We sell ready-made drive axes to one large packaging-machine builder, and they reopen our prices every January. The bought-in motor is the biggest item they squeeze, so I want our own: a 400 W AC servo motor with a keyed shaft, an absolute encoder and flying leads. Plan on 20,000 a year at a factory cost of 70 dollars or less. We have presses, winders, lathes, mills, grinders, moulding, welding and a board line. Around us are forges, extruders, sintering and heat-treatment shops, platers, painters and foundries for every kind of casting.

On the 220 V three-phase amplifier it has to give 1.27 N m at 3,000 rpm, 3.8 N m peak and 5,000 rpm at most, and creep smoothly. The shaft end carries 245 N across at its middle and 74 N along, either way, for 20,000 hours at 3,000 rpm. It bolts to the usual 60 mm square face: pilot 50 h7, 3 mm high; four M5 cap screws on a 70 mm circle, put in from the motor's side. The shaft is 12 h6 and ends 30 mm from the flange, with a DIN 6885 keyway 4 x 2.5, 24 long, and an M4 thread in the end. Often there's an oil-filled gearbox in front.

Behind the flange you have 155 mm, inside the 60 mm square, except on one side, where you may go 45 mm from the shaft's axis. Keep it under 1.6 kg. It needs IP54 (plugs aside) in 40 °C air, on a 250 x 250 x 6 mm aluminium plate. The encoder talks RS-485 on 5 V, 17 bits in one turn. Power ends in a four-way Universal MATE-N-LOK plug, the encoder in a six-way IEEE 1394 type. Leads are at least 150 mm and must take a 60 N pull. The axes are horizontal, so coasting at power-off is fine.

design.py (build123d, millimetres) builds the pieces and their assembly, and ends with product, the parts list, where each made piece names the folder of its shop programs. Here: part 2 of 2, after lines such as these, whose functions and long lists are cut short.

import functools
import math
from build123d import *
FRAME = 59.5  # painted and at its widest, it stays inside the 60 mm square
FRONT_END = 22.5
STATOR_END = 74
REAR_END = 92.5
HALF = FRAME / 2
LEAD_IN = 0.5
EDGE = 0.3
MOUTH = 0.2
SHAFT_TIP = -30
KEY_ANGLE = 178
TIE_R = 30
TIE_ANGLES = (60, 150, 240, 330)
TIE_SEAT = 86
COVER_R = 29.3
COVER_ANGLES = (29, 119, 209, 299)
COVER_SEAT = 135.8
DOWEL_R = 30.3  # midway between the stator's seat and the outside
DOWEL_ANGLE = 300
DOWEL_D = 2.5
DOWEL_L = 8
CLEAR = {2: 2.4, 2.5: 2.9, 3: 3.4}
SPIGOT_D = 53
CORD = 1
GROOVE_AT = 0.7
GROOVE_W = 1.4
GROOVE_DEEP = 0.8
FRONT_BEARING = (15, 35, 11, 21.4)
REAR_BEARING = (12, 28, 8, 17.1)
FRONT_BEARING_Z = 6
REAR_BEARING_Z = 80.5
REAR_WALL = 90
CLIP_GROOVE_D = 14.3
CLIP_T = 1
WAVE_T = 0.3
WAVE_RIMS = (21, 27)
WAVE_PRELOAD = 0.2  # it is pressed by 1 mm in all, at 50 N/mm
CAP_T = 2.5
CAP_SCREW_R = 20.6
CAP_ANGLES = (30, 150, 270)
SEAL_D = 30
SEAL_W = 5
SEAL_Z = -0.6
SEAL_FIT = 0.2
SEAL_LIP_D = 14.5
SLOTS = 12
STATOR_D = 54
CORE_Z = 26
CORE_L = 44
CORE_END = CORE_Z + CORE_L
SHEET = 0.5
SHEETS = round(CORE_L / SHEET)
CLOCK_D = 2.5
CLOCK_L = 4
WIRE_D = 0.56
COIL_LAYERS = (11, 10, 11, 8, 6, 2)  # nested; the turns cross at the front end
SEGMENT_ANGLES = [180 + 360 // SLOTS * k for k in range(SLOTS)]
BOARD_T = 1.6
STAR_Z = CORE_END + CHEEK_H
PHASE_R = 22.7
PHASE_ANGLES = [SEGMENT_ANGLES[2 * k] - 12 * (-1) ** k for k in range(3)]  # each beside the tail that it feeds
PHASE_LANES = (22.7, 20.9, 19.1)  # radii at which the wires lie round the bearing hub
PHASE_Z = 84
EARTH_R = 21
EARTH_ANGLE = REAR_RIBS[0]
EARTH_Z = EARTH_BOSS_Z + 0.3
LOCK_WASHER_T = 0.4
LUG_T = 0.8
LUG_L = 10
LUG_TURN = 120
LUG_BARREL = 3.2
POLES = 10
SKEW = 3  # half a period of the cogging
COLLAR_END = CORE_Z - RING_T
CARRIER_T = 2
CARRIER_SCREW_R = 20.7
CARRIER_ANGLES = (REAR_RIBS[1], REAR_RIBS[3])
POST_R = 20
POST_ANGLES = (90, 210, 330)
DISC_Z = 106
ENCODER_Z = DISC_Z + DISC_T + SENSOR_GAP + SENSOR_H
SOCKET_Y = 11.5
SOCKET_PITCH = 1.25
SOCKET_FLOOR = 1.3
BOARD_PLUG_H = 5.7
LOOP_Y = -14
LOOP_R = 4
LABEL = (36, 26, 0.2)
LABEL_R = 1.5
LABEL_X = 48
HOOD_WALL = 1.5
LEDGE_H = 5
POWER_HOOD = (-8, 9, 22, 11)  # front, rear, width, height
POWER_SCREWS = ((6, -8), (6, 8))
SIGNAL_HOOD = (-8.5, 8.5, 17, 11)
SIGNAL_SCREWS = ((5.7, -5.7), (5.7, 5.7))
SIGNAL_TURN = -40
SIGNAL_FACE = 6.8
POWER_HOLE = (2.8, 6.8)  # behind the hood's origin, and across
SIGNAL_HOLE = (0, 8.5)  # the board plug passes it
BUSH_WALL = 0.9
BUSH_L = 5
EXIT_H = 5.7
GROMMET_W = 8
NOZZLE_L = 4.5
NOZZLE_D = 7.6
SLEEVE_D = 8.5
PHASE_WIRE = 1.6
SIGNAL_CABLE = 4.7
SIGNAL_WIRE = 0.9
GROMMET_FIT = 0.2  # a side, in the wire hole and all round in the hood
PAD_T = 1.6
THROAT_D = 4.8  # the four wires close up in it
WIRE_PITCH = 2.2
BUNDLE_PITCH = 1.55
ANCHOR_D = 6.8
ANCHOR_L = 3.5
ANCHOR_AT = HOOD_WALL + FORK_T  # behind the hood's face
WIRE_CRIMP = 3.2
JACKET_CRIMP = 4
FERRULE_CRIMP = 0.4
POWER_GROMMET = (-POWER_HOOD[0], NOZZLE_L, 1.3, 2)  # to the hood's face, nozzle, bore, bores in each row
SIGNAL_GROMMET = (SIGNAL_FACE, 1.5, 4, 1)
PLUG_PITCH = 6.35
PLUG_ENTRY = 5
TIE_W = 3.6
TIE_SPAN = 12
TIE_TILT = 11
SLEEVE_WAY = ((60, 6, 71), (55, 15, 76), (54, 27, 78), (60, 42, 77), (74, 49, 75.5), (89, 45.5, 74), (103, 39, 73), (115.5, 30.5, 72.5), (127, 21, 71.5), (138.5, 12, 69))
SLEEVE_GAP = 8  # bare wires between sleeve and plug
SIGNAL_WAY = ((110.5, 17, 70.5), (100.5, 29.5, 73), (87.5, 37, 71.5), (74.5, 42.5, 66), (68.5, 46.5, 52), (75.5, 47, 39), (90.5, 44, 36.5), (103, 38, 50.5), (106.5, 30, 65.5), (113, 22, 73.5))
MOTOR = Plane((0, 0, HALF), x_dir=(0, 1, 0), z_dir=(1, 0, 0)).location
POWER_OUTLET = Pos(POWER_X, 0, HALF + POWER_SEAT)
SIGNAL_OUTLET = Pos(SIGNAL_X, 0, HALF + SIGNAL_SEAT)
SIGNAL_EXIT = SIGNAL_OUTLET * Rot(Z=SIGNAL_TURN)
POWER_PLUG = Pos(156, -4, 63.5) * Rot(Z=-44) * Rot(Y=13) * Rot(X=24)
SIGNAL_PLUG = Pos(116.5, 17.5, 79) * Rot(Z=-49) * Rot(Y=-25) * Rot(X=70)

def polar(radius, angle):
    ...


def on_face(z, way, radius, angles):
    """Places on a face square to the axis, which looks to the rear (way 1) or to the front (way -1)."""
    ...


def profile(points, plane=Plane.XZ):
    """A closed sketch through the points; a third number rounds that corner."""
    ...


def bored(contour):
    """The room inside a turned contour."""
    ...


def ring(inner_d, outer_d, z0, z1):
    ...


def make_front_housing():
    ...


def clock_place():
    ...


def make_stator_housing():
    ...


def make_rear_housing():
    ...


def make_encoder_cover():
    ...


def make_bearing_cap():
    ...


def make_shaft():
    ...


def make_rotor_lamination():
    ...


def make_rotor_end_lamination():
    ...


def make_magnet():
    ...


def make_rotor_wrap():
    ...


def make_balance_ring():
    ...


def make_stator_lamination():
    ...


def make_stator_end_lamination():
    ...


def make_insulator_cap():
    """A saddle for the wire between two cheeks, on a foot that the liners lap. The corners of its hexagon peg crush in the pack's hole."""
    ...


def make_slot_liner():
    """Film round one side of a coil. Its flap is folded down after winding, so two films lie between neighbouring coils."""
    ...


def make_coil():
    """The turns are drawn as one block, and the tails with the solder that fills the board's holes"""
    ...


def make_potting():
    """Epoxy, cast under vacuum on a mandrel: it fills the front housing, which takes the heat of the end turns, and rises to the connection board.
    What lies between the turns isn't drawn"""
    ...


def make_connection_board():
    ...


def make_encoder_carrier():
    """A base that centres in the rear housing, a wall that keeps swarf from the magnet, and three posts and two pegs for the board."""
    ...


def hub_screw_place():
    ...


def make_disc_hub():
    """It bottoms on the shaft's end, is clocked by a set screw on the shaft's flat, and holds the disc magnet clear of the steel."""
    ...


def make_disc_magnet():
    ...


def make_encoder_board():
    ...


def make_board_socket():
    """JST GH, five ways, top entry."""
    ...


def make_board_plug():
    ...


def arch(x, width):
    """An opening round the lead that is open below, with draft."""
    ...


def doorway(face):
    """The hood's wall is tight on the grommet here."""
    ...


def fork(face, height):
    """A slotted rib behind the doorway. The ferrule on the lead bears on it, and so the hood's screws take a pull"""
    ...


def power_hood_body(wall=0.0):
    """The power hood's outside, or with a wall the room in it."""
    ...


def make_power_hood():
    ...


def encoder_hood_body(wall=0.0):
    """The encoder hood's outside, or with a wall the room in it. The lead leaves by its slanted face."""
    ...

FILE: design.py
def make_encoder_hood():
    with BuildPart() as hood:
        add(encoder_hood_body())
        add(encoder_hood_body(HOOD_WALL), mode=Mode.SUBTRACT)
        add(Rot(Z=SIGNAL_TURN) * fork(SIGNAL_FACE, SIGNAL_HOOD[3]) & encoder_hood_body())
        add(Rot(Z=SIGNAL_TURN) * doorway(SIGNAL_FACE), mode=Mode.SUBTRACT)
        with Locations(*SIGNAL_SCREWS):
            Hole(CLEAR[2.5] / 2)
    return hood.part


def grommet_pins(start, end, bore, count=1):
    with BuildPart() as pins:
        with BuildSketch(Plane.YZ.offset(start)):
            with Locations((0, EXIT_H)), GridLocations(WIRE_PITCH, WIRE_PITCH, count, count):
                Circle(bore / 2)
        extrude(amount=end - start)
    return pins.part


def grommet_bores(face, nozzle, bore, count):
    """Straight through, so that the lead can be threaded; several bores open into one throat."""
    with BuildPart() as bores:
        add(grommet_pins(HOOD_WALL - face, -face - nozzle, bore, count))
        if count > 1:
            add(grommet_pins(HOOD_WALL - face, -face - LEAD_IN, THROAT_D))
    return bores.part


def grommet_well(hole):
    with BuildPart() as well:
        with Locations((hole[0], 0, -BUSH_L)):
            Cylinder(hole[1] / 2 - BUSH_WALL, BUSH_L + PAD_T, align=(Align.CENTER, Align.CENTER, Align.MIN))
    return well.part


def grommet(room, hole, face, nozzle, bore, count):
    """A pad that corks the hood, with a bush that is tight in the wire hole and a nozzle that is tight on the lead"""
    bush = hole[1] / 2 + GROMMET_FIT
    with BuildPart() as rubber:
        with BuildSketch():
            add(room.faces().sort_by(Axis.Z)[0])
            offset(amount=GROMMET_FIT, kind=Kind.INTERSECTION)
        extrude(amount=PAD_T)
        chamfer(rubber.faces().sort_by(Axis.Z)[-1].edges(), EDGE)
        extrude(arch(-face, GROMMET_W), HOOD_WALL, dir=(1, 0, 0))
        add(grommet_pins(-face, -face - nozzle, NOZZLE_D))
        with Locations((hole[0], 0)):
            add(revolve(bored([(bush, 0), (bush, 1 - BUSH_L), (hole[1] / 2 - MOUTH, -BUSH_L)]), Axis.Z, mode=Mode.PRIVATE))
        add(grommet_well(hole), mode=Mode.SUBTRACT)
        add(grommet_bores(face, nozzle, bore, count), mode=Mode.SUBTRACT)
    return rubber.part


def make_power_grommet():
    return grommet(power_hood_body(HOOD_WALL), POWER_HOLE, *POWER_GROMMET)


def make_encoder_grommet():
    return grommet(Rot(Z=-SIGNAL_TURN) * encoder_hood_body(HOOD_WALL), SIGNAL_HOLE, *SIGNAL_GROMMET)


def make_anchor(crimp):
    """A ferrule as it is crimped on a lead."""
    with BuildPart() as ferrule:
        revolve(ring(crimp, ANCHOR_D, 0, ANCHOR_L), Axis.Z)
        chamfer(ferrule.edges().filter_by(GeomType.CIRCLE).group_by(SortBy.RADIUS)[0], MOUTH)
    return ferrule.part


def spot(place, *point):
    return (place * Pos(*point)).position


def heading(place, *way):
    return (spot(place, *way) - place.position).normalized()


@functools.cache
def sleeve_line():
    """The power lead's middle line, from the grommet's nozzle to where the wires fan out."""
    start = spot(POWER_OUTLET, POWER_HOOD[0] - NOZZLE_L, 0, EXIT_H)
    return Edge.make_spline([start, *map(Vector, SLEEVE_WAY), spot(POWER_PLUG, -SLEEVE_GAP, 0, 0)], [Vector(-1, 0, 0), heading(POWER_PLUG, 1, 0, 0)], scale=False)


def make_power_sleeve():
    line = sleeve_line()
    with BuildPart() as sleeve:
        with BuildSketch(Plane(line @ 0, z_dir=line % 0)) as section:
            Circle(SLEEVE_D / 2)
            Circle(NOZZLE_D / 2, mode=Mode.SUBTRACT)
        sweep(path=line)
        extrude(section.sketch, 0.2 - NOZZLE_L)
    return sleeve.part


def make_sleeve_ferrule():
    with BuildPart() as ferrule:
        revolve(ring(SLEEVE_D - FERRULE_CRIMP, SLEEVE_D + 1.4, 0, 2.5), Axis.Z)
        fillet(ferrule.edges().filter_by(GeomType.CIRCLE).group_by(SortBy.RADIUS)[-1], 0.4)
    return ferrule.part


def make_cable_tie():
    """Drawn tight round the sleeve and both runs of the encoder lead."""
    with BuildPart() as head:
        Box(4.4, 5.6, 4.4)
        fillet(head.edges(), 0.8)
    with BuildPart() as tie:
        for grow, mode in ((1.1, Mode.ADD), (0, Mode.SUBTRACT)):
            with BuildSketch():
                SlotCenterPoint((-TIE_SPAN / 2, 0), (0, 0), SLEEVE_D + 2 * grow)
            extrude(amount=TIE_W / 2, both=True, mode=mode)
        with Locations(Rot(Z=25) * Pos(SLEEVE_D / 2 + 2.5, 0)):
            add(head.part, rotation=(90, 0, 0))
            Box(1.3, 5, TIE_W + 0.2, mode=Mode.SUBTRACT)
    return tie.part


def make_power_plug():
    """Universal MATE-N-LOK, four ways in a row, with a latch on each side."""
    body_l, silo_l, width = 16, 11.5, 4 * PLUG_PITCH + 1.3
    with BuildPart() as plug:
        Box(body_l, width, 7.4, align=(Align.MIN, Align.CENTER, Align.CENTER))
        fillet(plug.edges().filter_by(Axis.X), 0.8)
        with BuildSketch(Plane.YZ.offset(body_l)):
            with GridLocations(PLUG_PITCH, 1, 4, 1):
                Circle(2.7)
                Circle(1.8, mode=Mode.SUBTRACT)
                Circle(1.05)
        extrude(amount=silo_l)
        with BuildSketch(Plane.YZ):
            with GridLocations(PLUG_PITCH, 1, 4, 1):
                Circle(2.3)
        extrude(amount=PLUG_ENTRY, mode=Mode.SUBTRACT)
        latch = [(13, -1), (15, -1), (15, 1.6), (22, 1.6), (22, 0.6), (25, 1.8), (25, 2.8), (13, 2.8), (6, 4.2), (6, 3), (13, 1.6)]
        ear = [(0, -1), (2.5, -1), (2.5, 1.6), (0, 1.6)]
        for way in (-1, 1):
            for shape in (latch, ear):
                extrude(profile([(x, way * (width / 2 + y)) for x, y in shape], Plane.XY), 2.6, both=True)
    return plug.part


def make_encoder_plug():
    """IEEE 1394 type, six ways, with a release button on each narrow side."""
    side = [(0, 8.5), (1, 10), (9, 10), (10.5, 8), (18, 8), (18, 9.5), (27, 9.5), (28, 8.5), (32, 8.5)]
    button = [(11, 7), (11, 10.3), (14, 10.8), (17.4, 9.2), (17.4, 7)]
    with BuildPart() as plug:
        extrude(profile([(x, -y) for x, y in side] + side[::-1], Plane.XY), 5.5, both=True)
        chamfer([e for f in plug.faces().filter_by(Axis.Z) for e in f.edges()], 0.5)
        for way in (-1, 1):
            extrude(profile([(x, way * y) for x, y in button], Plane.XY), 4, both=True)
        with BuildSketch(Plane.YZ.offset(32)):
            RectangleRounded(14.5, 7, 1)
            RectangleRounded(11, 5, 0.6, mode=Mode.SUBTRACT)
        extrude(amount=11)
        with BuildSketch(Plane.YZ):
            Circle(SIGNAL_CABLE / 2 + 1)
        extrude(amount=PLUG_ENTRY, mode=Mode.SUBTRACT)
        # The windows of the catches that hold its shell shut: two beside the cable, and one in each narrow side
        with GridLocations(1, 14, 1, 2):
            Box(4, 1.2, 7.5, mode=Mode.SUBTRACT)
        with Locations((24, 0)), GridLocations(1, 19, 1, 2):
            Box(2, 2, 7, mode=Mode.SUBTRACT)
    return plug.part


def make_nameplate():
    with BuildPart() as plate:
        with BuildSketch():
            RectangleRounded(*LABEL[:2], LABEL_R)
        extrude(amount=LABEL[2])
    return plate.part


# ======== Standard parts

def ball_row(bore, outside, width, play=0.0):
    with BuildSketch(Plane.XZ) as sketch:
        with Locations(((bore + outside) / 4, width / 2)):
            Circle(0.15 * (outside - bore) + play)
    return sketch.sketch


def make_inner_ring(bore, outside, width, shoulder):
    with BuildPart() as race:
        revolve(ring(bore, shoulder, 0, width), Axis.Z)
        chamfer(race.edges().filter_by(GeomType.CIRCLE).group_by(SortBy.RADIUS)[0], EDGE)
        revolve(ball_row(bore, outside, width, 0.02), Axis.Z, mode=Mode.SUBTRACT)
    return race.part


def make_outer_ring(bore, outside, width, shoulder):
    """With its shields, and its row of balls as one ring"""
    with BuildPart() as race:
        revolve(ring(shoulder + 0.1, outside, 0, width), Axis.Z)
        chamfer(race.edges().filter_by(GeomType.CIRCLE).group_by(SortBy.RADIUS)[-1], EDGE)
        revolve(ball_row(bore, outside, width), Axis.Z)
        for z in (0, width - EDGE):
            revolve(ring(shoulder, outside + bore - shoulder, z, z + EDGE), Axis.Z, mode=Mode.SUBTRACT)
    return race.part


def make_circlip():
    with BuildPart() as clip:
        with BuildSketch():
            with Locations((-0.5, 0)):
                Circle(CLIP_GROOVE_D / 2 + 1.7)
            with Locations((8.8, -2.4), (8.8, 2.4)):
                Circle(1.8)
                Circle(0.85, mode=Mode.SUBTRACT)
            Circle(CLIP_GROOVE_D / 2, mode=Mode.SUBTRACT)
            Rectangle(HALF, 1.6, align=(Align.MIN, Align.CENTER), mode=Mode.SUBTRACT)
        extrude(amount=CLIP_T)
    return clip.part


def make_wave_washer():
    """Three waves, drawn a little higher than its gap."""
    rise = (REAR_WALL - REAR_BEARING_Z - REAR_BEARING[2] + WAVE_PRELOAD - WAVE_T) / 2
    rims = [Edge.make_spline([Vector(*polar(d / 2, a), rise * (math.cos(math.radians(3 * a)) - 1)) for a in range(0, 360, 15)], periodic=True) for d in WAVE_RIMS]
    with BuildPart() as washer:
        add(Solid.extrude(Face.make_surface_from_curves(*rims), (0, 0, -WAVE_T)))
    return washer.part


def make_lip_seal():
    """As moulded, before it is squeezed; its lip looks outward, toward the gearbox's oil."""
    heel, lip, case, web = FRONT_BEARING[0] / 2 + 0.6, SEAL_LIP_D / 2, (SEAL_D + SEAL_FIT) / 2, SEAL_W - 1.5
    with BuildPart() as seal:
        revolve(profile([(heel, SEAL_W), (case, SEAL_W), (case, LEAD_IN), (case - LEAD_IN, 0), (case - 1.5, 0), (case - 1.5, web), (heel + 1.4, web),
                         (heel + 1.4, 0.8), (heel, 0.8), (lip, 1.5), (lip, 1.9), (heel, web)]), Axis.Z)
    return seal.part


def make_o_ring(bore):
    """Stretched onto its groove, and as thick as before it is squeezed."""
    with BuildPart() as o_ring:
        Torus(bore / 2 - GROOVE_DEEP + CORD / 2, CORD / 2)
    return o_ring.part


def make_dowel(d, length):
    with BuildPart() as pin:
        Cylinder(d / 2, length, align=(Align.CENTER, Align.CENTER, Align.MIN))
        chamfer(pin.edges().filter_by(GeomType.CIRCLE), d / 10)
    return pin.part


def make_set_screw(d, length, key):
    with BuildPart() as screw:
        Cylinder(d / 2, length, align=(Align.CENTER, Align.CENTER, Align.MAX))
        chamfer(screw.edges().filter_by(GeomType.CIRCLE), d / 8)
        with BuildSketch():
            RegularPolygon(key / 2, 6, major_radius=False)
        extrude(amount=-2, mode=Mode.SUBTRACT)
    return screw.part


def make_cap_screw(d, length, head, key):
    with BuildPart() as screw:
        revolve(bored([(head / 2 - d / 10, d), (head / 2, 0.9 * d), (head / 2, 0), (d / 2, 0), (d / 2, d / 8 - length), (d * 3 / 8, -length)]), Axis.Z)
        with BuildSketch(Plane.XY.offset(d)):
            RegularPolygon(key / 2, 6, major_radius=False)
        extrude(amount=-0.55 * d, mode=Mode.SUBTRACT)
    return screw.part


def make_pan_screw(d, length, head, height, point=None):
    tip = [(d / 2, point - length), (0.2, -length)] if point else [(d / 2, d / 8 - length), (d * 3 / 8, -length)]
    with BuildPart() as screw:
        revolve(bored([(head / 2, height, 0.55 * height), (head / 2, 0), (d / 2, 0), *tip]), Axis.Z)
        with BuildSketch(Plane.XY.offset(height)):
            Rectangle(head / 2, d / 4)
            Rectangle(d / 4, head / 2)
        extrude(amount=-0.6 * height, mode=Mode.SUBTRACT)
    return screw.part


def make_earth_washer():
    """Its teeth are drawn pressed flat"""
    with BuildPart() as washer:
        with BuildSketch():
            Circle(3)
            Circle(1.6, mode=Mode.SUBTRACT)
            with PolarLocations(3, 6):
                Rectangle(1.4, 1.2, mode=Mode.SUBTRACT)
        extrude(amount=LOCK_WASHER_T)
    return washer.part


def make_earth_lug():
    with BuildPart() as lug:
        with BuildSketch():
            Circle(2.8)
            Rectangle(LUG_L - 3, 2.4, align=(Align.MIN, Align.CENTER))
            Circle(1.6, mode=Mode.SUBTRACT)
        extrude(amount=LUG_T)
        with BuildSketch(Plane.YZ.offset(LUG_L)):
            with Locations((0, LUG_BARREL / 2 - 0.1)):
                Circle(LUG_BARREL / 2)
                Circle(PHASE_WIRE / 2 + 0.1, mode=Mode.SUBTRACT)
        extrude(amount=-4.5)
    return lug.part


# ======== Wiring

def at(z, angle=0.0):
    """A place on the motor's axis."""
    return MOTOR * Pos(Z=z) * Rot(Z=angle)


def stop(place, point, way):
    return spot(place, *point), heading(place, *way)


def cable(d, finish, stops):
    return {"d": d, "finish": finish, "through": [["frame", [round(v, 2) for v in p], [round(v, 3) for v in way]] for p, way in stops]}


def power_wire(colour, way, side, high, inside):
    """From its way of the plug, through sleeve, grommet, ferrule and wire hole, to its stops inside the rear housing."""
    line, lay, close = sleeve_line(), WIRE_PITCH / 2, BUNDLE_PITCH / 2
    stops = [stop(POWER_PLUG, (x, (way - 2.5) * PLUG_PITCH, 0), (-1, 0, 0)) for x in (PLUG_ENTRY, PLUG_ENTRY - 2)]
    for k in range(20, -1, -1):
        along = line % (k / 20)
        across = along.cross(Vector(0, 0, 1)).normalized()
        stops.append((line @ (k / 20) + across * side * lay + across.cross(along) * high * lay, -along))
    anchor = POWER_HOOD[0] + ANCHOR_AT
    stops += [stop(POWER_OUTLET, (POWER_HOOD[0] - LEAD_IN, side * lay, EXIT_H + high * lay), (1, 0, 0)),
              *[stop(POWER_OUTLET, (x, side * close, EXIT_H + high * close), (1, 0, 0)) for x in (anchor, anchor + ANCHOR_L)],
              *[stop(POWER_OUTLET, (POWER_HOLE[0] + high * close, side * close, z), (0, 0, -1)) for z in (0.9, -BUSH_L)]]
    return cable(PHASE_WIRE, f"{colour} plastic", stops + inside)


def round_hub(radius, angle, z, way=1):
    return stop(MOTOR, (*polar(radius, angle), z), (*polar(way, angle + 90), 0))


def phase_way(k):
    """Round the bearing hub to its pad, so long that it can be soldered with the rear housing held aside."""
    pad = PHASE_ANGLES[k]
    return [*[round_hub(PHASE_LANES[k], a, PHASE_Z) for a in range(pad - 14, 104, -20)[::-1]], stop(MOTOR, (*polar(PHASE_R, pad), STAR_Z + BOARD_T), (0, 0, -1))]


def jacket_end():
    return ANCHOR_AT + ANCHOR_L - SIGNAL_FACE


def encoder_lead():
    first, last = stop(SIGNAL_EXIT, (-SIGNAL_FACE - SIGNAL_GROMMET[1], 0, EXIT_H), (-1, 0, 0)), stop(SIGNAL_PLUG, (PLUG_ENTRY, 0, 0), (1, 0, 0))
    line = Edge.make_spline([first[0], *map(Vector, SIGNAL_WAY), last[0]], [first[1], last[1]], scale=False)
    return cable(SIGNAL_CABLE, "black rubber", [stop(SIGNAL_EXIT, (jacket_end(), 0, EXIT_H), (-1, 0, 0)), *[(line @ (k / 16), line % (k / 16)) for k in range(17)]])


def encoder_core(colour, k):
    """One core of the encoder lead, from the end of the jacket to its way of the board plug. Its loop lets the cover come off far enough to unplug it."""
    across, up = polar(1, 90 - 72 * (k - 2))
    x, top = (k - 2) * SOCKET_PITCH, ENCODER_Z + BOARD_T + SOCKET_FLOOR + BOARD_PLUG_H
    near, far = top + 1 + LOOP_R, top + 1 + 3 * LOOP_R
    return cable(SIGNAL_WIRE, f"{colour} plastic", [
        stop(SIGNAL_EXIT, (jacket_end(), across, EXIT_H + up), (1, 0, 0)),
        *[stop(SIGNAL_EXIT, (2.1 + 0.6 * up, across, z), (0, 0, -1)) for z in (2.5, -9)],
        stop(MOTOR, (x, LOOP_Y, far), (0, -1, 0)),
        stop(MOTOR, (x, LOOP_Y - LOOP_R, near + LOOP_R), (0, 0, -1)),
        *[stop(MOTOR, (x, y, near), (0, 1, 0)) for y in (LOOP_Y, SOCKET_Y - LOOP_R)],
        *[stop(MOTOR, (x, SOCKET_Y, z), (0, 0, -1)) for z in (top + 1, top - 2)]])


def copies(name, count, first=1):
    return [f"{name}-{first + k}" for k in range(count)]


if __name__ == "__main__":
    middle = CORE_Z + CORE_L / 2
    either_way = (Rot(), Rot(X=180))
    segments = [at(middle, a) for a in SEGMENT_ANGLES]
    rows = [at(middle, KEY_ANGLE) * turn for turn in either_way[::-1]]
    lug_place = MOTOR * Pos(*polar(EARTH_R, EARTH_ANGLE), EARTH_Z) * Rot(Z=LUG_TURN) * Rot(X=180)
    hub_screw = at(0, KEY_ANGLE) * hub_screw_place()
    tie_at = sleeve_line().param_at_point(SLEEVE_WAY[7])
    tie_place = Plane(sleeve_line() @ tie_at, x_dir=Vector(0, 0, 1).cross(sleeve_line() % tie_at), z_dir=sleeve_line() % tie_at).location * Rot(Z=TIE_TILT)

    stator_lamination, stator_end_lamination = make_stator_lamination(), make_stator_end_lamination()
    rotor_lamination, rotor_end_lamination = make_rotor_lamination(), make_rotor_end_lamination()
    insulator_cap, slot_liner, coil = make_insulator_cap(), make_slot_liner(), make_coil()
    magnet, rotor_wrap, balance_ring = make_magnet(), make_rotor_wrap(), make_balance_ring()
    spigot_o_ring, dowel = make_o_ring(SPIGOT_D), make_dowel(DOWEL_D, DOWEL_L)
    tie_screw, small_screw = make_cap_screw(3, 70, 5.5, 2.5), make_cap_screw(2, 6, 3.8, 1.5)
    cover_screw, hood_screw, board_screw = make_cap_screw(3, 50, 5.5, 2.5), make_pan_screw(2.5, 10, 5, 2.1), make_pan_screw(2.2, 8, 4.2, 1.8, 1.8)

    assembly = Compound(children=[
        MOTOR * make_front_housing(),  # Front housing-1
        MOTOR * make_stator_housing(),  # Stator housing-1
        MOTOR * make_rear_housing(),  # Rear housing-1
        MOTOR * make_encoder_cover(),  # Encoder cover-1
        MOTOR * make_bearing_cap(),  # Bearing cap-1
        Pos(LABEL_X, 0, FRAME) * make_nameplate(),  # Nameplate-1
        at(CAP_T + GROOVE_AT + GROOVE_W / 2) * make_o_ring(FRONT_BEARING[1]),  # O-ring 33-1
        *[at(z + GROOVE_AT + GROOVE_W / 2) * spigot_o_ring for z in (FRONT_END, REAR_END)],  # O-ring 51
        at(STATOR_END - GROOVE_AT - GROOVE_W / 2) * make_o_ring(STATOR_D),  # O-ring 52-1
        *[at(z - DOWEL_L / 2, DOWEL_ANGLE) * Pos(DOWEL_R, 0) * dowel for z in (FRONT_END, STATOR_END)],  # Dowel
        MOTOR * clock_place() * Pos(Z=-CLOCK_L) * make_dowel(CLOCK_D, CLOCK_L),  # Key pin-1
        *[at(TIE_SEAT, a) * Pos(TIE_R, 0) * tie_screw for a in TIE_ANGLES],  # Tie screw
        *[at(COVER_SEAT, a) * Pos(COVER_R, 0) * cover_screw for a in COVER_ANGLES],  # Cover screw
        *[MOTOR * place * small_screw for place in on_face(0, -1, CAP_SCREW_R, CAP_ANGLES)],  # Cap screw
        *[place * Pos(Z=k * SHEET - CORE_L / 2) * stator_lamination for place in segments for k in range(SHEETS - 1)],  # Stator lamination
        *[place * Pos(Z=CORE_L / 2 - SHEET) * stator_end_lamination for place in segments],  # Stator end lamination
        *[place * turn * Pos(Z=CORE_L / 2) * insulator_cap for place in segments for turn in either_way],  # Insulator cap
        *[place * turn * slot_liner for place in segments for turn in either_way],  # Slot liner
        *[place * coil for place in segments],  # Stator coil
        MOTOR * make_potting(),  # Potting-1
        at(STAR_Z) * make_connection_board(),  # Connection board-1
        lug_place * make_earth_lug(),  # Earth lug-1
        lug_place * Pos(Z=LUG_T) * make_earth_washer(),  # Earth washer-1
        lug_place * Pos(Z=LUG_T + LOCK_WASHER_T) * make_pan_screw(3, 6, 5.6, 2.4),  # Earth screw-1
        at(0, KEY_ANGLE) * make_shaft(),  # Shaft-1
        *[row * Pos(Z=k * SHEET) * rotor_lamination for row in rows for k in range(SHEETS // 2 - 1)],  # Rotor lamination
        *[row * Pos(Z=CORE_L / 2 - SHEET) * rotor_end_lamination for row in rows],  # Rotor end lamination
        *[row * Rot(Z=SKEW / 2 + 360 / POLES * k) * magnet for row in rows for k in range(POLES)],  # Rotor magnet
        *[row * Rot(Z=SKEW / 2) * rotor_wrap for row in rows],  # Rotor wrap
        *[at(z) * balance_ring for z in (COLLAR_END, CORE_END)],  # Balance ring
        at(FRONT_BEARING_Z) * make_inner_ring(*FRONT_BEARING),  # Front bearing inner-1
        at(FRONT_BEARING_Z) * make_outer_ring(*FRONT_BEARING),  # Front bearing outer-1
        at(REAR_BEARING_Z) * make_inner_ring(*REAR_BEARING),  # Rear bearing inner-1
        at(REAR_BEARING_Z) * make_outer_ring(*REAR_BEARING),  # Rear bearing outer-1
        at(FRONT_BEARING_Z - CLIP_T) * make_circlip(),  # Circlip-1
        at(REAR_WALL) * make_wave_washer(),  # Wave washer-1
        at(SEAL_Z) * make_lip_seal(),  # Lip seal-1
        at(0, KEY_ANGLE) * make_disc_hub(),  # Disc hub-1
        at(DISC_Z) * make_disc_magnet(),  # Disc magnet-1
        hub_screw * make_set_screw(3, 5, 1.5),  # Hub screw-1
        MOTOR * make_encoder_carrier(),  # Encoder carrier-1
        *[at(REAR_END + CARRIER_T, a) * Pos(CARRIER_SCREW_R, 0) * small_screw for a in CARRIER_ANGLES],  # Carrier screw
        at(ENCODER_Z) * make_encoder_board(),  # Encoder board-1
        *[at(ENCODER_Z + BOARD_T, a) * Pos(POST_R, 0) * board_screw for a in POST_ANGLES],  # Board screw
        at(ENCODER_Z + BOARD_T) * Pos(0, SOCKET_Y) * make_board_socket(),  # Board socket-1
        at(ENCODER_Z + BOARD_T + SOCKET_FLOOR) * Pos(0, SOCKET_Y) * make_board_plug(),  # Board plug-1
        POWER_OUTLET * make_power_hood(),  # Power hood-1
        POWER_OUTLET * make_power_grommet(),  # Power grommet-1
        POWER_OUTLET * Pos(POWER_HOOD[0] + ANCHOR_AT, 0, EXIT_H) * Rot(Y=90) * make_anchor(WIRE_CRIMP),  # Wire ferrule-1
        SIGNAL_OUTLET * make_encoder_hood(),  # Encoder hood-1
        SIGNAL_EXIT * make_encoder_grommet(),  # Encoder grommet-1
        SIGNAL_EXIT * Pos(ANCHOR_AT - SIGNAL_FACE, 0, EXIT_H) * Rot(Y=90) * make_anchor(JACKET_CRIMP),  # Jacket ferrule-1
        *[POWER_OUTLET * Pos(x, y, LEDGE_H) * hood_screw for x, y in POWER_SCREWS],  # Hood screw
        *[SIGNAL_OUTLET * Pos(x, y, LEDGE_H) * hood_screw for x, y in SIGNAL_SCREWS],  # Hood screw
        Location() * make_power_sleeve(),  # Power sleeve-1
        POWER_OUTLET * Pos(POWER_HOOD[0] - 1, 0, EXIT_H) * Rot(Y=-90) * make_sleeve_ferrule(),  # Sleeve ferrule-1
        tie_place * make_cable_tie(),  # Cable tie-1
        POWER_PLUG * make_power_plug(),  # Power plug-1
        SIGNAL_PLUG * make_encoder_plug(),  # Encoder plug-1
    ])

    FRONT, REAR, UP = [-1, 0, 0], [1, 0, 0], [0, 0, 1]

    def packs(core, count, sheets):
        return [copies(f"{core} lamination", sheets - 1, 1 + k * (sheets - 1)) + [f"{core} end lamination-{k + 1}"] for k in range(count)]

    stator_packs, rotor_packs = packs("Stator", SLOTS, SHEETS), packs("Rotor", 2, SHEETS // 2)
    magnets = copies("Rotor magnet", 2 * POLES)

    magnet_ways = [list(heading(row * Rot(Z=SKEW / 2 + 360 / POLES * k), 1, 0, 0)) for row in rows for k in range(POLES)]

    def put(names, way, travel):
        return {"put": [names] if isinstance(names, str) else names, "from": list(way), "travel": travel}

    def stacked(name, pack, way):
        """The die itself stacks a pack, one sheet a stroke, and it leaves the press as one piece."""
        return {"group": name, "steps": [{"put": pack[-1:]}, *[put(sheet, way, 3) for sheet in pack[-2::-1]]]}

    def segment_steps(s):
        return {"group": f"segment {s + 1}", "steps": [
            {"put": [f"@stator pack {s + 1}"]},
            put(f"Insulator cap-{2 * s + 1}", REAR, 8),
            put(f"Insulator cap-{2 * s + 2}", FRONT, 8),
            put(f"Slot liner-{2 * s + 1}", heading(segments[s], 0, 1, 0), 10),
            put(f"Slot liner-{2 * s + 2}", heading(segments[s], 0, -1, 0), 10),
            {"put": [f"Stator coil-{s + 1}"], "in_place": "wound"}]}

    product = {
        "name": "AC servo motor, 60 mm flange, 400 W",
        "yearly": 20000,
        "pieces": {
            "Front housing": {"folder": "front_housing", "material": "aluminium A380", "finish": "black paint", "inside": "aluminium"},
            "Stator housing": {"folder": "stator_housing", "material": "aluminium 6063-T6", "finish": "black paint"},
            "Rear housing": {"folder": "rear_housing", "material": "aluminium A380", "finish": "black paint"},
            "Encoder cover": {"folder": "encoder_cover", "material": "aluminium A380", "finish": "black paint"},
            "Bearing cap": {"folder": "bearing_cap", "material": "aluminium A380", "finish": "#2f3236 paint"},
            "Nameplate": {"folder": "nameplate", "material": "PET", "finish": "white plastic"},
            "Shaft": {"folder": "shaft", "material": "steel C45", "finish": "steel"},
            # The stator's strip is bought annealed and insulated (C5)
            "Stator lamination": {"folder": "stator_lamination", "material": "electrical steel M400-50A", "finish": "steel"},
            "Stator end lamination": {"folder": "stator_end_lamination", "material": "electrical steel M400-50A", "finish": "steel"},
            # The rotor's core turns with its field and carries a steady flux, so plain strip serves there
            "Rotor lamination": {"folder": "rotor_lamination", "material": "steel DC01", "finish": "steel"},
            "Rotor end lamination": {"folder": "rotor_end_lamination", "material": "steel DC01", "finish": "steel"},
            "Insulator cap": {"folder": "insulator_cap", "material": "PBT-GF30 V0", "finish": "white plastic"},
            "Slot liner": {"folder": "slot_liner", "material": "PET", "finish": "white plastic", "flexible": True},
            "Connection board": {"folder": "connection_board", "material": "FR4"},
            "Balance ring": {"folder": "balance_ring", "material": "brass C360", "finish": "brass"},
            "Encoder carrier": {"folder": "encoder_carrier", "material": "PPS-GF40", "finish": "grey plastic"},
            "Disc hub": {"folder": "disc_hub", "material": "aluminium 6061-T6", "finish": "aluminium"},
            "Encoder board": {"folder": "encoder_board", "material": "FR4"},
            "Power hood": {"folder": "power_hood", "material": "PA6-GF30 V0", "finish": "black plastic"},
            "Encoder hood": {"folder": "encoder_hood", "material": "PA6-GF30 V0", "finish": "black plastic"},
            "Power grommet": {"folder": "power_grommet", "material": "rubber NBR", "finish": "black rubber"},
            "Encoder grommet": {"folder": "encoder_grommet", "material": "rubber NBR", "finish": "black rubber"},
            "Stator coil": {"bought": f"enamelled copper wire {WIRE_D} mm, grade 2, class F, {sum(COIL_LAYERS)} turns", "material": "copper", "finish": "copper", "grams": 12.3},
            "Potting": {"bought": "filled epoxy potting resin, class F, 1 W/m K", "material": "resin", "finish": "clear", "grams": 30},
            "Rotor magnet": {"bought": "NdFeB arc magnet N48UH, 22 x 7.5 x 2.9, nickel plated, north and south outward by turns", "finish": "nickel", "grams": 3.1},
            "Rotor wrap": {"bought": "glass-fibre banding tape with epoxy resin", "material": "resin", "finish": "clear", "grams": 1},
            # Both bearings are ordered with C3 clearance, 11 to 25 um, of which the k5 journals take 1 to 13
            "Front bearing inner": {"bought": "BEARING 6202"},
            "Front bearing outer": {"bought": "BEARING 6202"},
            "Rear bearing inner": {"bought": "BEARING 6001"},
            "Rear bearing outer": {"bought": "BEARING 6001"},
            "Circlip": {"bought": "circlip DIN 471 15 x 1", "material": "spring steel", "finish": "blackened steel", "grams": 0.7, "flexible": True},
            "Wave washer": {"bought": "wave spring washer 27 x 21 x 0.3, free height 2.5, 50 N at 1.5", "material": "spring steel", "finish": "blackened steel", "grams": 0.5, "flexible": True},
            "Lip seal": {"bought": "radial shaft seal 15 x 30 x 5 FKM", "material": "rubber FKM", "finish": "black rubber", "grams": 4},
            "O-ring 33": {"bought": "ORING 33x1"},
            "O-ring 51": {"bought": "ORING 51x1"},
            "O-ring 52": {"bought": "ORING 52x1"},
            "Dowel": {"bought": "ISO2338 2.5x8"},
            "Key pin": {"bought": "ISO2338 2.5x4"},
            "Tie screw": {"bought": "ISO4762 M3x70"},
            "Cover screw": {"bought": "ISO4762 M3x50", "finish": "blackened steel"},
            "Cap screw": {"bought": "ISO4762 M2x6", "finish": "blackened steel"},
            "Carrier screw": {"bought": "ISO4762 M2x6"},
            "Hub screw": {"bought": "ISO4026 M3x5"},
            "Board screw": {"bought": "TAPPING 2.2x8"},
            "Hood screw": {"bought": "ISO7045 M2.5x10", "finish": "blackened steel"},
            "Earth screw": {"bought": "ISO7045 M3x6"},
            "Earth washer": {"bought": "toothed lock washer DIN 6797 A 3.2", "material": "spring steel", "finish": "zinc steel", "grams": 0.05},
            "Earth lug": {"bought": "ring terminal DIN 46234 3-1", "material": "copper", "finish": "tin", "grams": 0.5},
            "Disc magnet": {"bought": "NdFeB disc magnet N35SH, 10 x 2.5, magnetised across its diameter", "finish": "nickel", "grams": 1.5},
            "Board socket": {"bought": "JST GH header BM05B-GHS-TBT", "finish": "#e8dfc8 plastic", "grams": 0.3},
            "Board plug": {"bought": "JST GH plug GHR-05V-S", "finish": "white plastic", "grams": 0.2},
            "Wire ferrule": {"bought": "nylon-lined crimp ferrule 6.8 x 3.5, for cable strain relief", "material": "brass C260", "finish": "brass", "grams": 0.6},
            "Jacket ferrule": {"bought": "crimp ferrule 6.8 x 3.5, for cable strain relief", "material": "brass C260", "finish": "brass", "grams": 0.7},
            "Power sleeve": {"bought": "soft PVC cable sleeving 8.5 mm", "material": "TPE", "finish": "black rubber", "grams": 4, "flexible": True},  # TPE stands for soft PVC
            "Sleeve ferrule": {"bought": "crimp ferrule 8.5 x 2.5", "material": "aluminium 5052-H32", "finish": "blackened steel", "grams": 0.2},
            "Cable tie": {"bought": "nylon cable tie 3.6 x 100", "material": "PA6", "finish": "white plastic", "grams": 0.4, "flexible": True},
            "Power plug": {"bought": "Universal MATE-N-LOK plug, 4 ways, 600 V 15 A, with crimp contacts", "material": "PA6", "finish": "#efeae2 plastic", "grams": 6},
            "Encoder plug": {"bought": "IEEE 1394 type encoder plug, 6 ways, shielded, with cable clamp", "finish": "#aaa8a2 plastic", "grams": 12},
        },
        "bodies": {
            "frame": ["Stator housing-1"],
            "rotor": ["Shaft-1", *rotor_packs[0], *rotor_packs[1], *magnets, *copies("Rotor wrap", 2), *copies("Balance ring", 2),
                      "Front bearing inner-1", "Rear bearing inner-1", "Circlip-1", "Disc hub-1", "Disc magnet-1", "Hub screw-1"],
        },
        # All machine screws but the earth screw go in with threadlocker; the cap screws take 0.12 N m
        "joins": [
            *[[a, b, "crimp"] for pack in stator_packs + rotor_packs for a, b in zip(pack, pack[1:])],  # by their pegs, in the die
            [stator_packs[0][0], "Stator housing-1", "press"],
            *[[f"Insulator cap-{2 * s + k + 1}", stator_packs[s][k - 1], "press"] for s in range(SLOTS) for k in (0, 1)],
            *[[name, "Potting-1", "glue"] for name in copies("Stator coil", SLOTS) + copies("Insulator cap", 2 * SLOTS) + copies("Slot liner", 2 * SLOTS) + ["Front housing-1"]],
            *[[name, "Connection board-1", "solder"] for name in copies("Stator coil", SLOTS)],
            ["Connection board-1", "Potting-1", "glue"],  # its open side is varnished once the phase wires are soldered
            *[[name, "Shaft-1", "press"] for name in rotor_packs[0] + rotor_packs[1] + copies("Balance ring", 2) + ["Front bearing inner-1", "Rear bearing inner-1"]],
            *[[name, f"Balance ring-{k // POLES + 1}", "glue"] for k, name in enumerate(magnets)],
            *[[name, f"Rotor wrap-{k // POLES + 1}", "glue"] for k, name in enumerate(magnets)],
            ["Dowel-1", "Front housing-1", "press"],
            ["Dowel-2", "Rear housing-1", "press"],
            ["Key pin-1", "Stator housing-1", "press"],
            ["Lip seal-1", "Bearing cap-1", "press"],
            ["Disc magnet-1", "Disc hub-1", "glue"],
            ["Board socket-1", "Encoder board-1", "solder"],
            ["Board plug-1", "Board socket-1", "press"],  # it is held by its own latch
            ["Nameplate-1", "Stator housing-1", "glue"],
            ["Power sleeve-1", "Power grommet-1", "crimp"],
            ["Sleeve ferrule-1", "Power sleeve-1", "crimp"],
            ["Cable tie-1", "Power sleeve-1", "tie"],  # it binds the encoder lead too
        ],
        "joints": [{"name": "shaft", "type": "hinge", "on": "frame", "moves": "rotor", "at": [0, 0, HALF], "axis": [1, 0, 0]}],
        # 192 turns and 1.57 ohm a phase give 0.49 N m/A when hot: 2.6 A rated, and 8.7 A peak with the teeth saturated; 3,000 rpm rated, 5,000 at most
        "drives": [{"joint": "shaft", "by": ["Stator coil-1", "Rotor magnet-1"], "rated": 1.27, "peak": 3.8, "speed": 30000, "brake": False}],
        "tools": [{"on": "Shaft-1", "at": [SHAFT_TIP / 2, 0, HALF], "payload_kg": 25}],
        "carries": [{"on": ["Shaft-1"], "newtons": 245}, {"on": ["Shaft-1"], "newtons": 74, "way": REAR}],
        # Rails: three phases, up to 220 V, 2.6 A rated and 8.7 A peak, from the amplifier at the power plug;
        #   5 V, 0.1 A, from the amplifier at the encoder plug; 3.3 V, 70 mA, from the regulator on the encoder board.
        # Winding: U red, V white and W black, 20 AWG ETFE, from the power plug to the connection board. Earth: green, to the lug on the rear housing.
        # Encoder: 5 V, 0 V, the RS-485 pair and the shield's drain, from the encoder plug to the board socket.
        # The amplifier has the fuses and the overload cut-out, and reads the encoder's thermistor. There is no fan: 45 W from the hot copper
        #   and 17 W from iron, seal and bearings leave by flange and frame, which reach 85 to 95 C on a 250 x 250 x 6 plate in air of 40 C.
        # There is no brake: at the amplifier's torque-off input the shaft coasts.
        "cables": [
            power_wire("red", 1, -1, -1, phase_way(0)),
            power_wire("white", 2, -1, 1, phase_way(1)),
            power_wire("black", 3, 1, -1, phase_way(2)),
            power_wire("green", 4, 1, 1, [round_hub(PHASE_LANES[1], 68, PHASE_Z, -1), *[stop(lug_place, (x, 0, LUG_BARREL / 2 - 0.1), (-1, 0, 0)) for x in (LUG_L, LUG_L - 3)]]),
            encoder_lead(),
            *[encoder_core(colour, k) for k, colour in enumerate(("red", "black", "blue", "white", "grey"))],
        ],
        "order": [
            *[stacked(f"stator pack {s + 1}", pack, FRONT) for s, pack in enumerate(stator_packs)],
            stacked("rotor pack 1", rotor_packs[0], REAR),
            stacked("rotor pack 2", rotor_packs[1], FRONT),
            *[segment_steps(s) for s in range(SLOTS)],
            {"group": "stator", "steps": [{"put": ["@segment 1"]}, *[put(f"@segment {s + 1}", REAR, 70) for s in range(1, SLOTS)]]},
            {"group": "rotor", "steps": [
                {"put": ["Shaft-1"]},
                *[put(name, REAR, 85) for name in ("Balance ring-1", "@rotor pack 1", "@rotor pack 2", "Balance ring-2")],
                *[put(name, way, 10) for name, way in zip(magnets, magnet_ways)],
                *[{"put": [name], "in_place": "wound"} for name in copies("Rotor wrap", 2)],
                put(["Front bearing inner-1", "Front bearing outer-1"], FRONT, 50),
                put("Circlip-1", FRONT, 40),
                put(["Rear bearing inner-1", "Rear bearing outer-1"], REAR, 30)]},
            # Both leads are made up and tested on the bench: threaded straight through their grommets, with all ferrules and contacts crimped
            {"group": "power lead", "steps": [
                {"put": ["Power grommet-1"]}, put("Wire ferrule-1", REAR, 10), put("Power sleeve-1", FRONT, 10), {"put": ["Sleeve ferrule-1"], "along": "Power sleeve-1"}]},
            {"group": "encoder lead", "steps": [{"put": ["Encoder grommet-1"]}, put("Jacket ferrule-1", heading(SIGNAL_EXIT, 1, 0, 0), 10)]},
            {"group": "front end", "steps": [{"put": ["Front housing-1"]}, put("Dowel-1", REAR, 10), put("O-ring 51-1", REAR, 10)]},
            {"group": "rear end", "steps": [
                {"put": ["Rear housing-1"]}, put("Dowel-2", FRONT, 10), put("O-ring 52-1", FRONT, 10), put("O-ring 51-2", REAR, 10),
                put("@power lead", UP, 15), put("Power hood-1", UP, 15), put(copies("Hood screw", 2), UP, 20),
                put("Wave washer-1", FRONT, 25), put("Earth lug-1", FRONT, 20), put("Earth washer-1", FRONT, 20), put("Earth screw-1", FRONT, 25)]},
            {"group": "cap", "steps": [{"put": ["Bearing cap-1"]}, put("Lip seal-1", REAR, 10), put("O-ring 33-1", REAR, 10)]},
            {"group": "disc", "steps": [{"put": ["Disc hub-1"]}, put("Disc magnet-1", REAR, 10)]},
            {"group": "board", "steps": [{"put": ["Encoder board-1"]}, put("Board socket-1", REAR, 10)]},
            {"put": ["Stator housing-1"]},
            put("Key pin-1", heading(MOTOR * clock_place(), 0, 0, 1), 10),
            put("@stator", REAR, 60),  # on a mandrel, into the housing at 180 C, which closes the yoke's joints as it cools
            put("Connection board-1", REAR, 10),
            put("@front end", FRONT, 20),
            {"put": ["Potting-1"], "in_place": "poured"},
            put("@rear end", REAR, 20),  # it is first held open beside the stator, while the phase wires are soldered to the board
            put(copies("Tie screw", 4), REAR, 85),
            put("@rotor", FRONT, 110),
            put("@cap", FRONT, 40),
            put(copies("Cap screw", 3), FRONT, 15),
            put("@disc", REAR, 20),
            put("Hub screw-1", heading(hub_screw, 0, 0, 1), 10),
            put("Encoder carrier-1", REAR, 20),
            put(copies("Carrier screw", 2), REAR, 25),
            put("@board", REAR, 15),
            put(copies("Board screw", 3), REAR, 15),
            put("Board plug-1", REAR, 10),  # it is first dropped through the cover's wire hole
            put("Encoder cover-1", REAR, 40),
            put(copies("Cover screw", 4), REAR, 55),
            put("@encoder lead", UP, 15),
            put("Encoder hood-1", UP, 15),
            put(copies("Hood screw", 2, 3), UP, 20),
            put("Nameplate-1", UP, 20),
            put("Power plug-1", heading(POWER_PLUG, 1, 0, 0), 15),  # both plugs have hung on their leads since the bench
            put("Encoder plug-1", heading(SIGNAL_PLUG, 1, 0, 0), 15),
            {"put": ["Cable tie-1"], "in_place": "tied"},
            # Last, the motor is run at a steady speed while the encoder calibrates itself, then held by direct current from U to V and W,
            # and that angle is stored in the encoder as the zero of commutation
        ],
        "show": [{"move": {"shaft": -90}, "seconds": 0.8}, {"move": {"shaft": -180}, "seconds": 0.8}, {"move": {"shaft": 0}, "seconds": 1},
                 {"move": {"shaft": 1080}, "seconds": 2.2, "steady": True}, {"move": {"shaft": 720}, "seconds": 1.2}],
        "stands": False,
        "mounted": ["Front housing-1"],
        "part_of": "robot or machine axis",
        "spec": {"grams": 1430,
                 "volts": 220, "watts": 400, "ip": 54, "mates": [["Front housing-1", "PCD 70"], ["Shaft-1", "M4"]],
                 "loads": [{"on": "Shaft-1", "newtons": 245, "way": [0, 0, -1], "at": [SHAFT_TIP / 2, 0, HALF]}, {"joint": "shaft", "newton_metres": 3.8}]},
    }
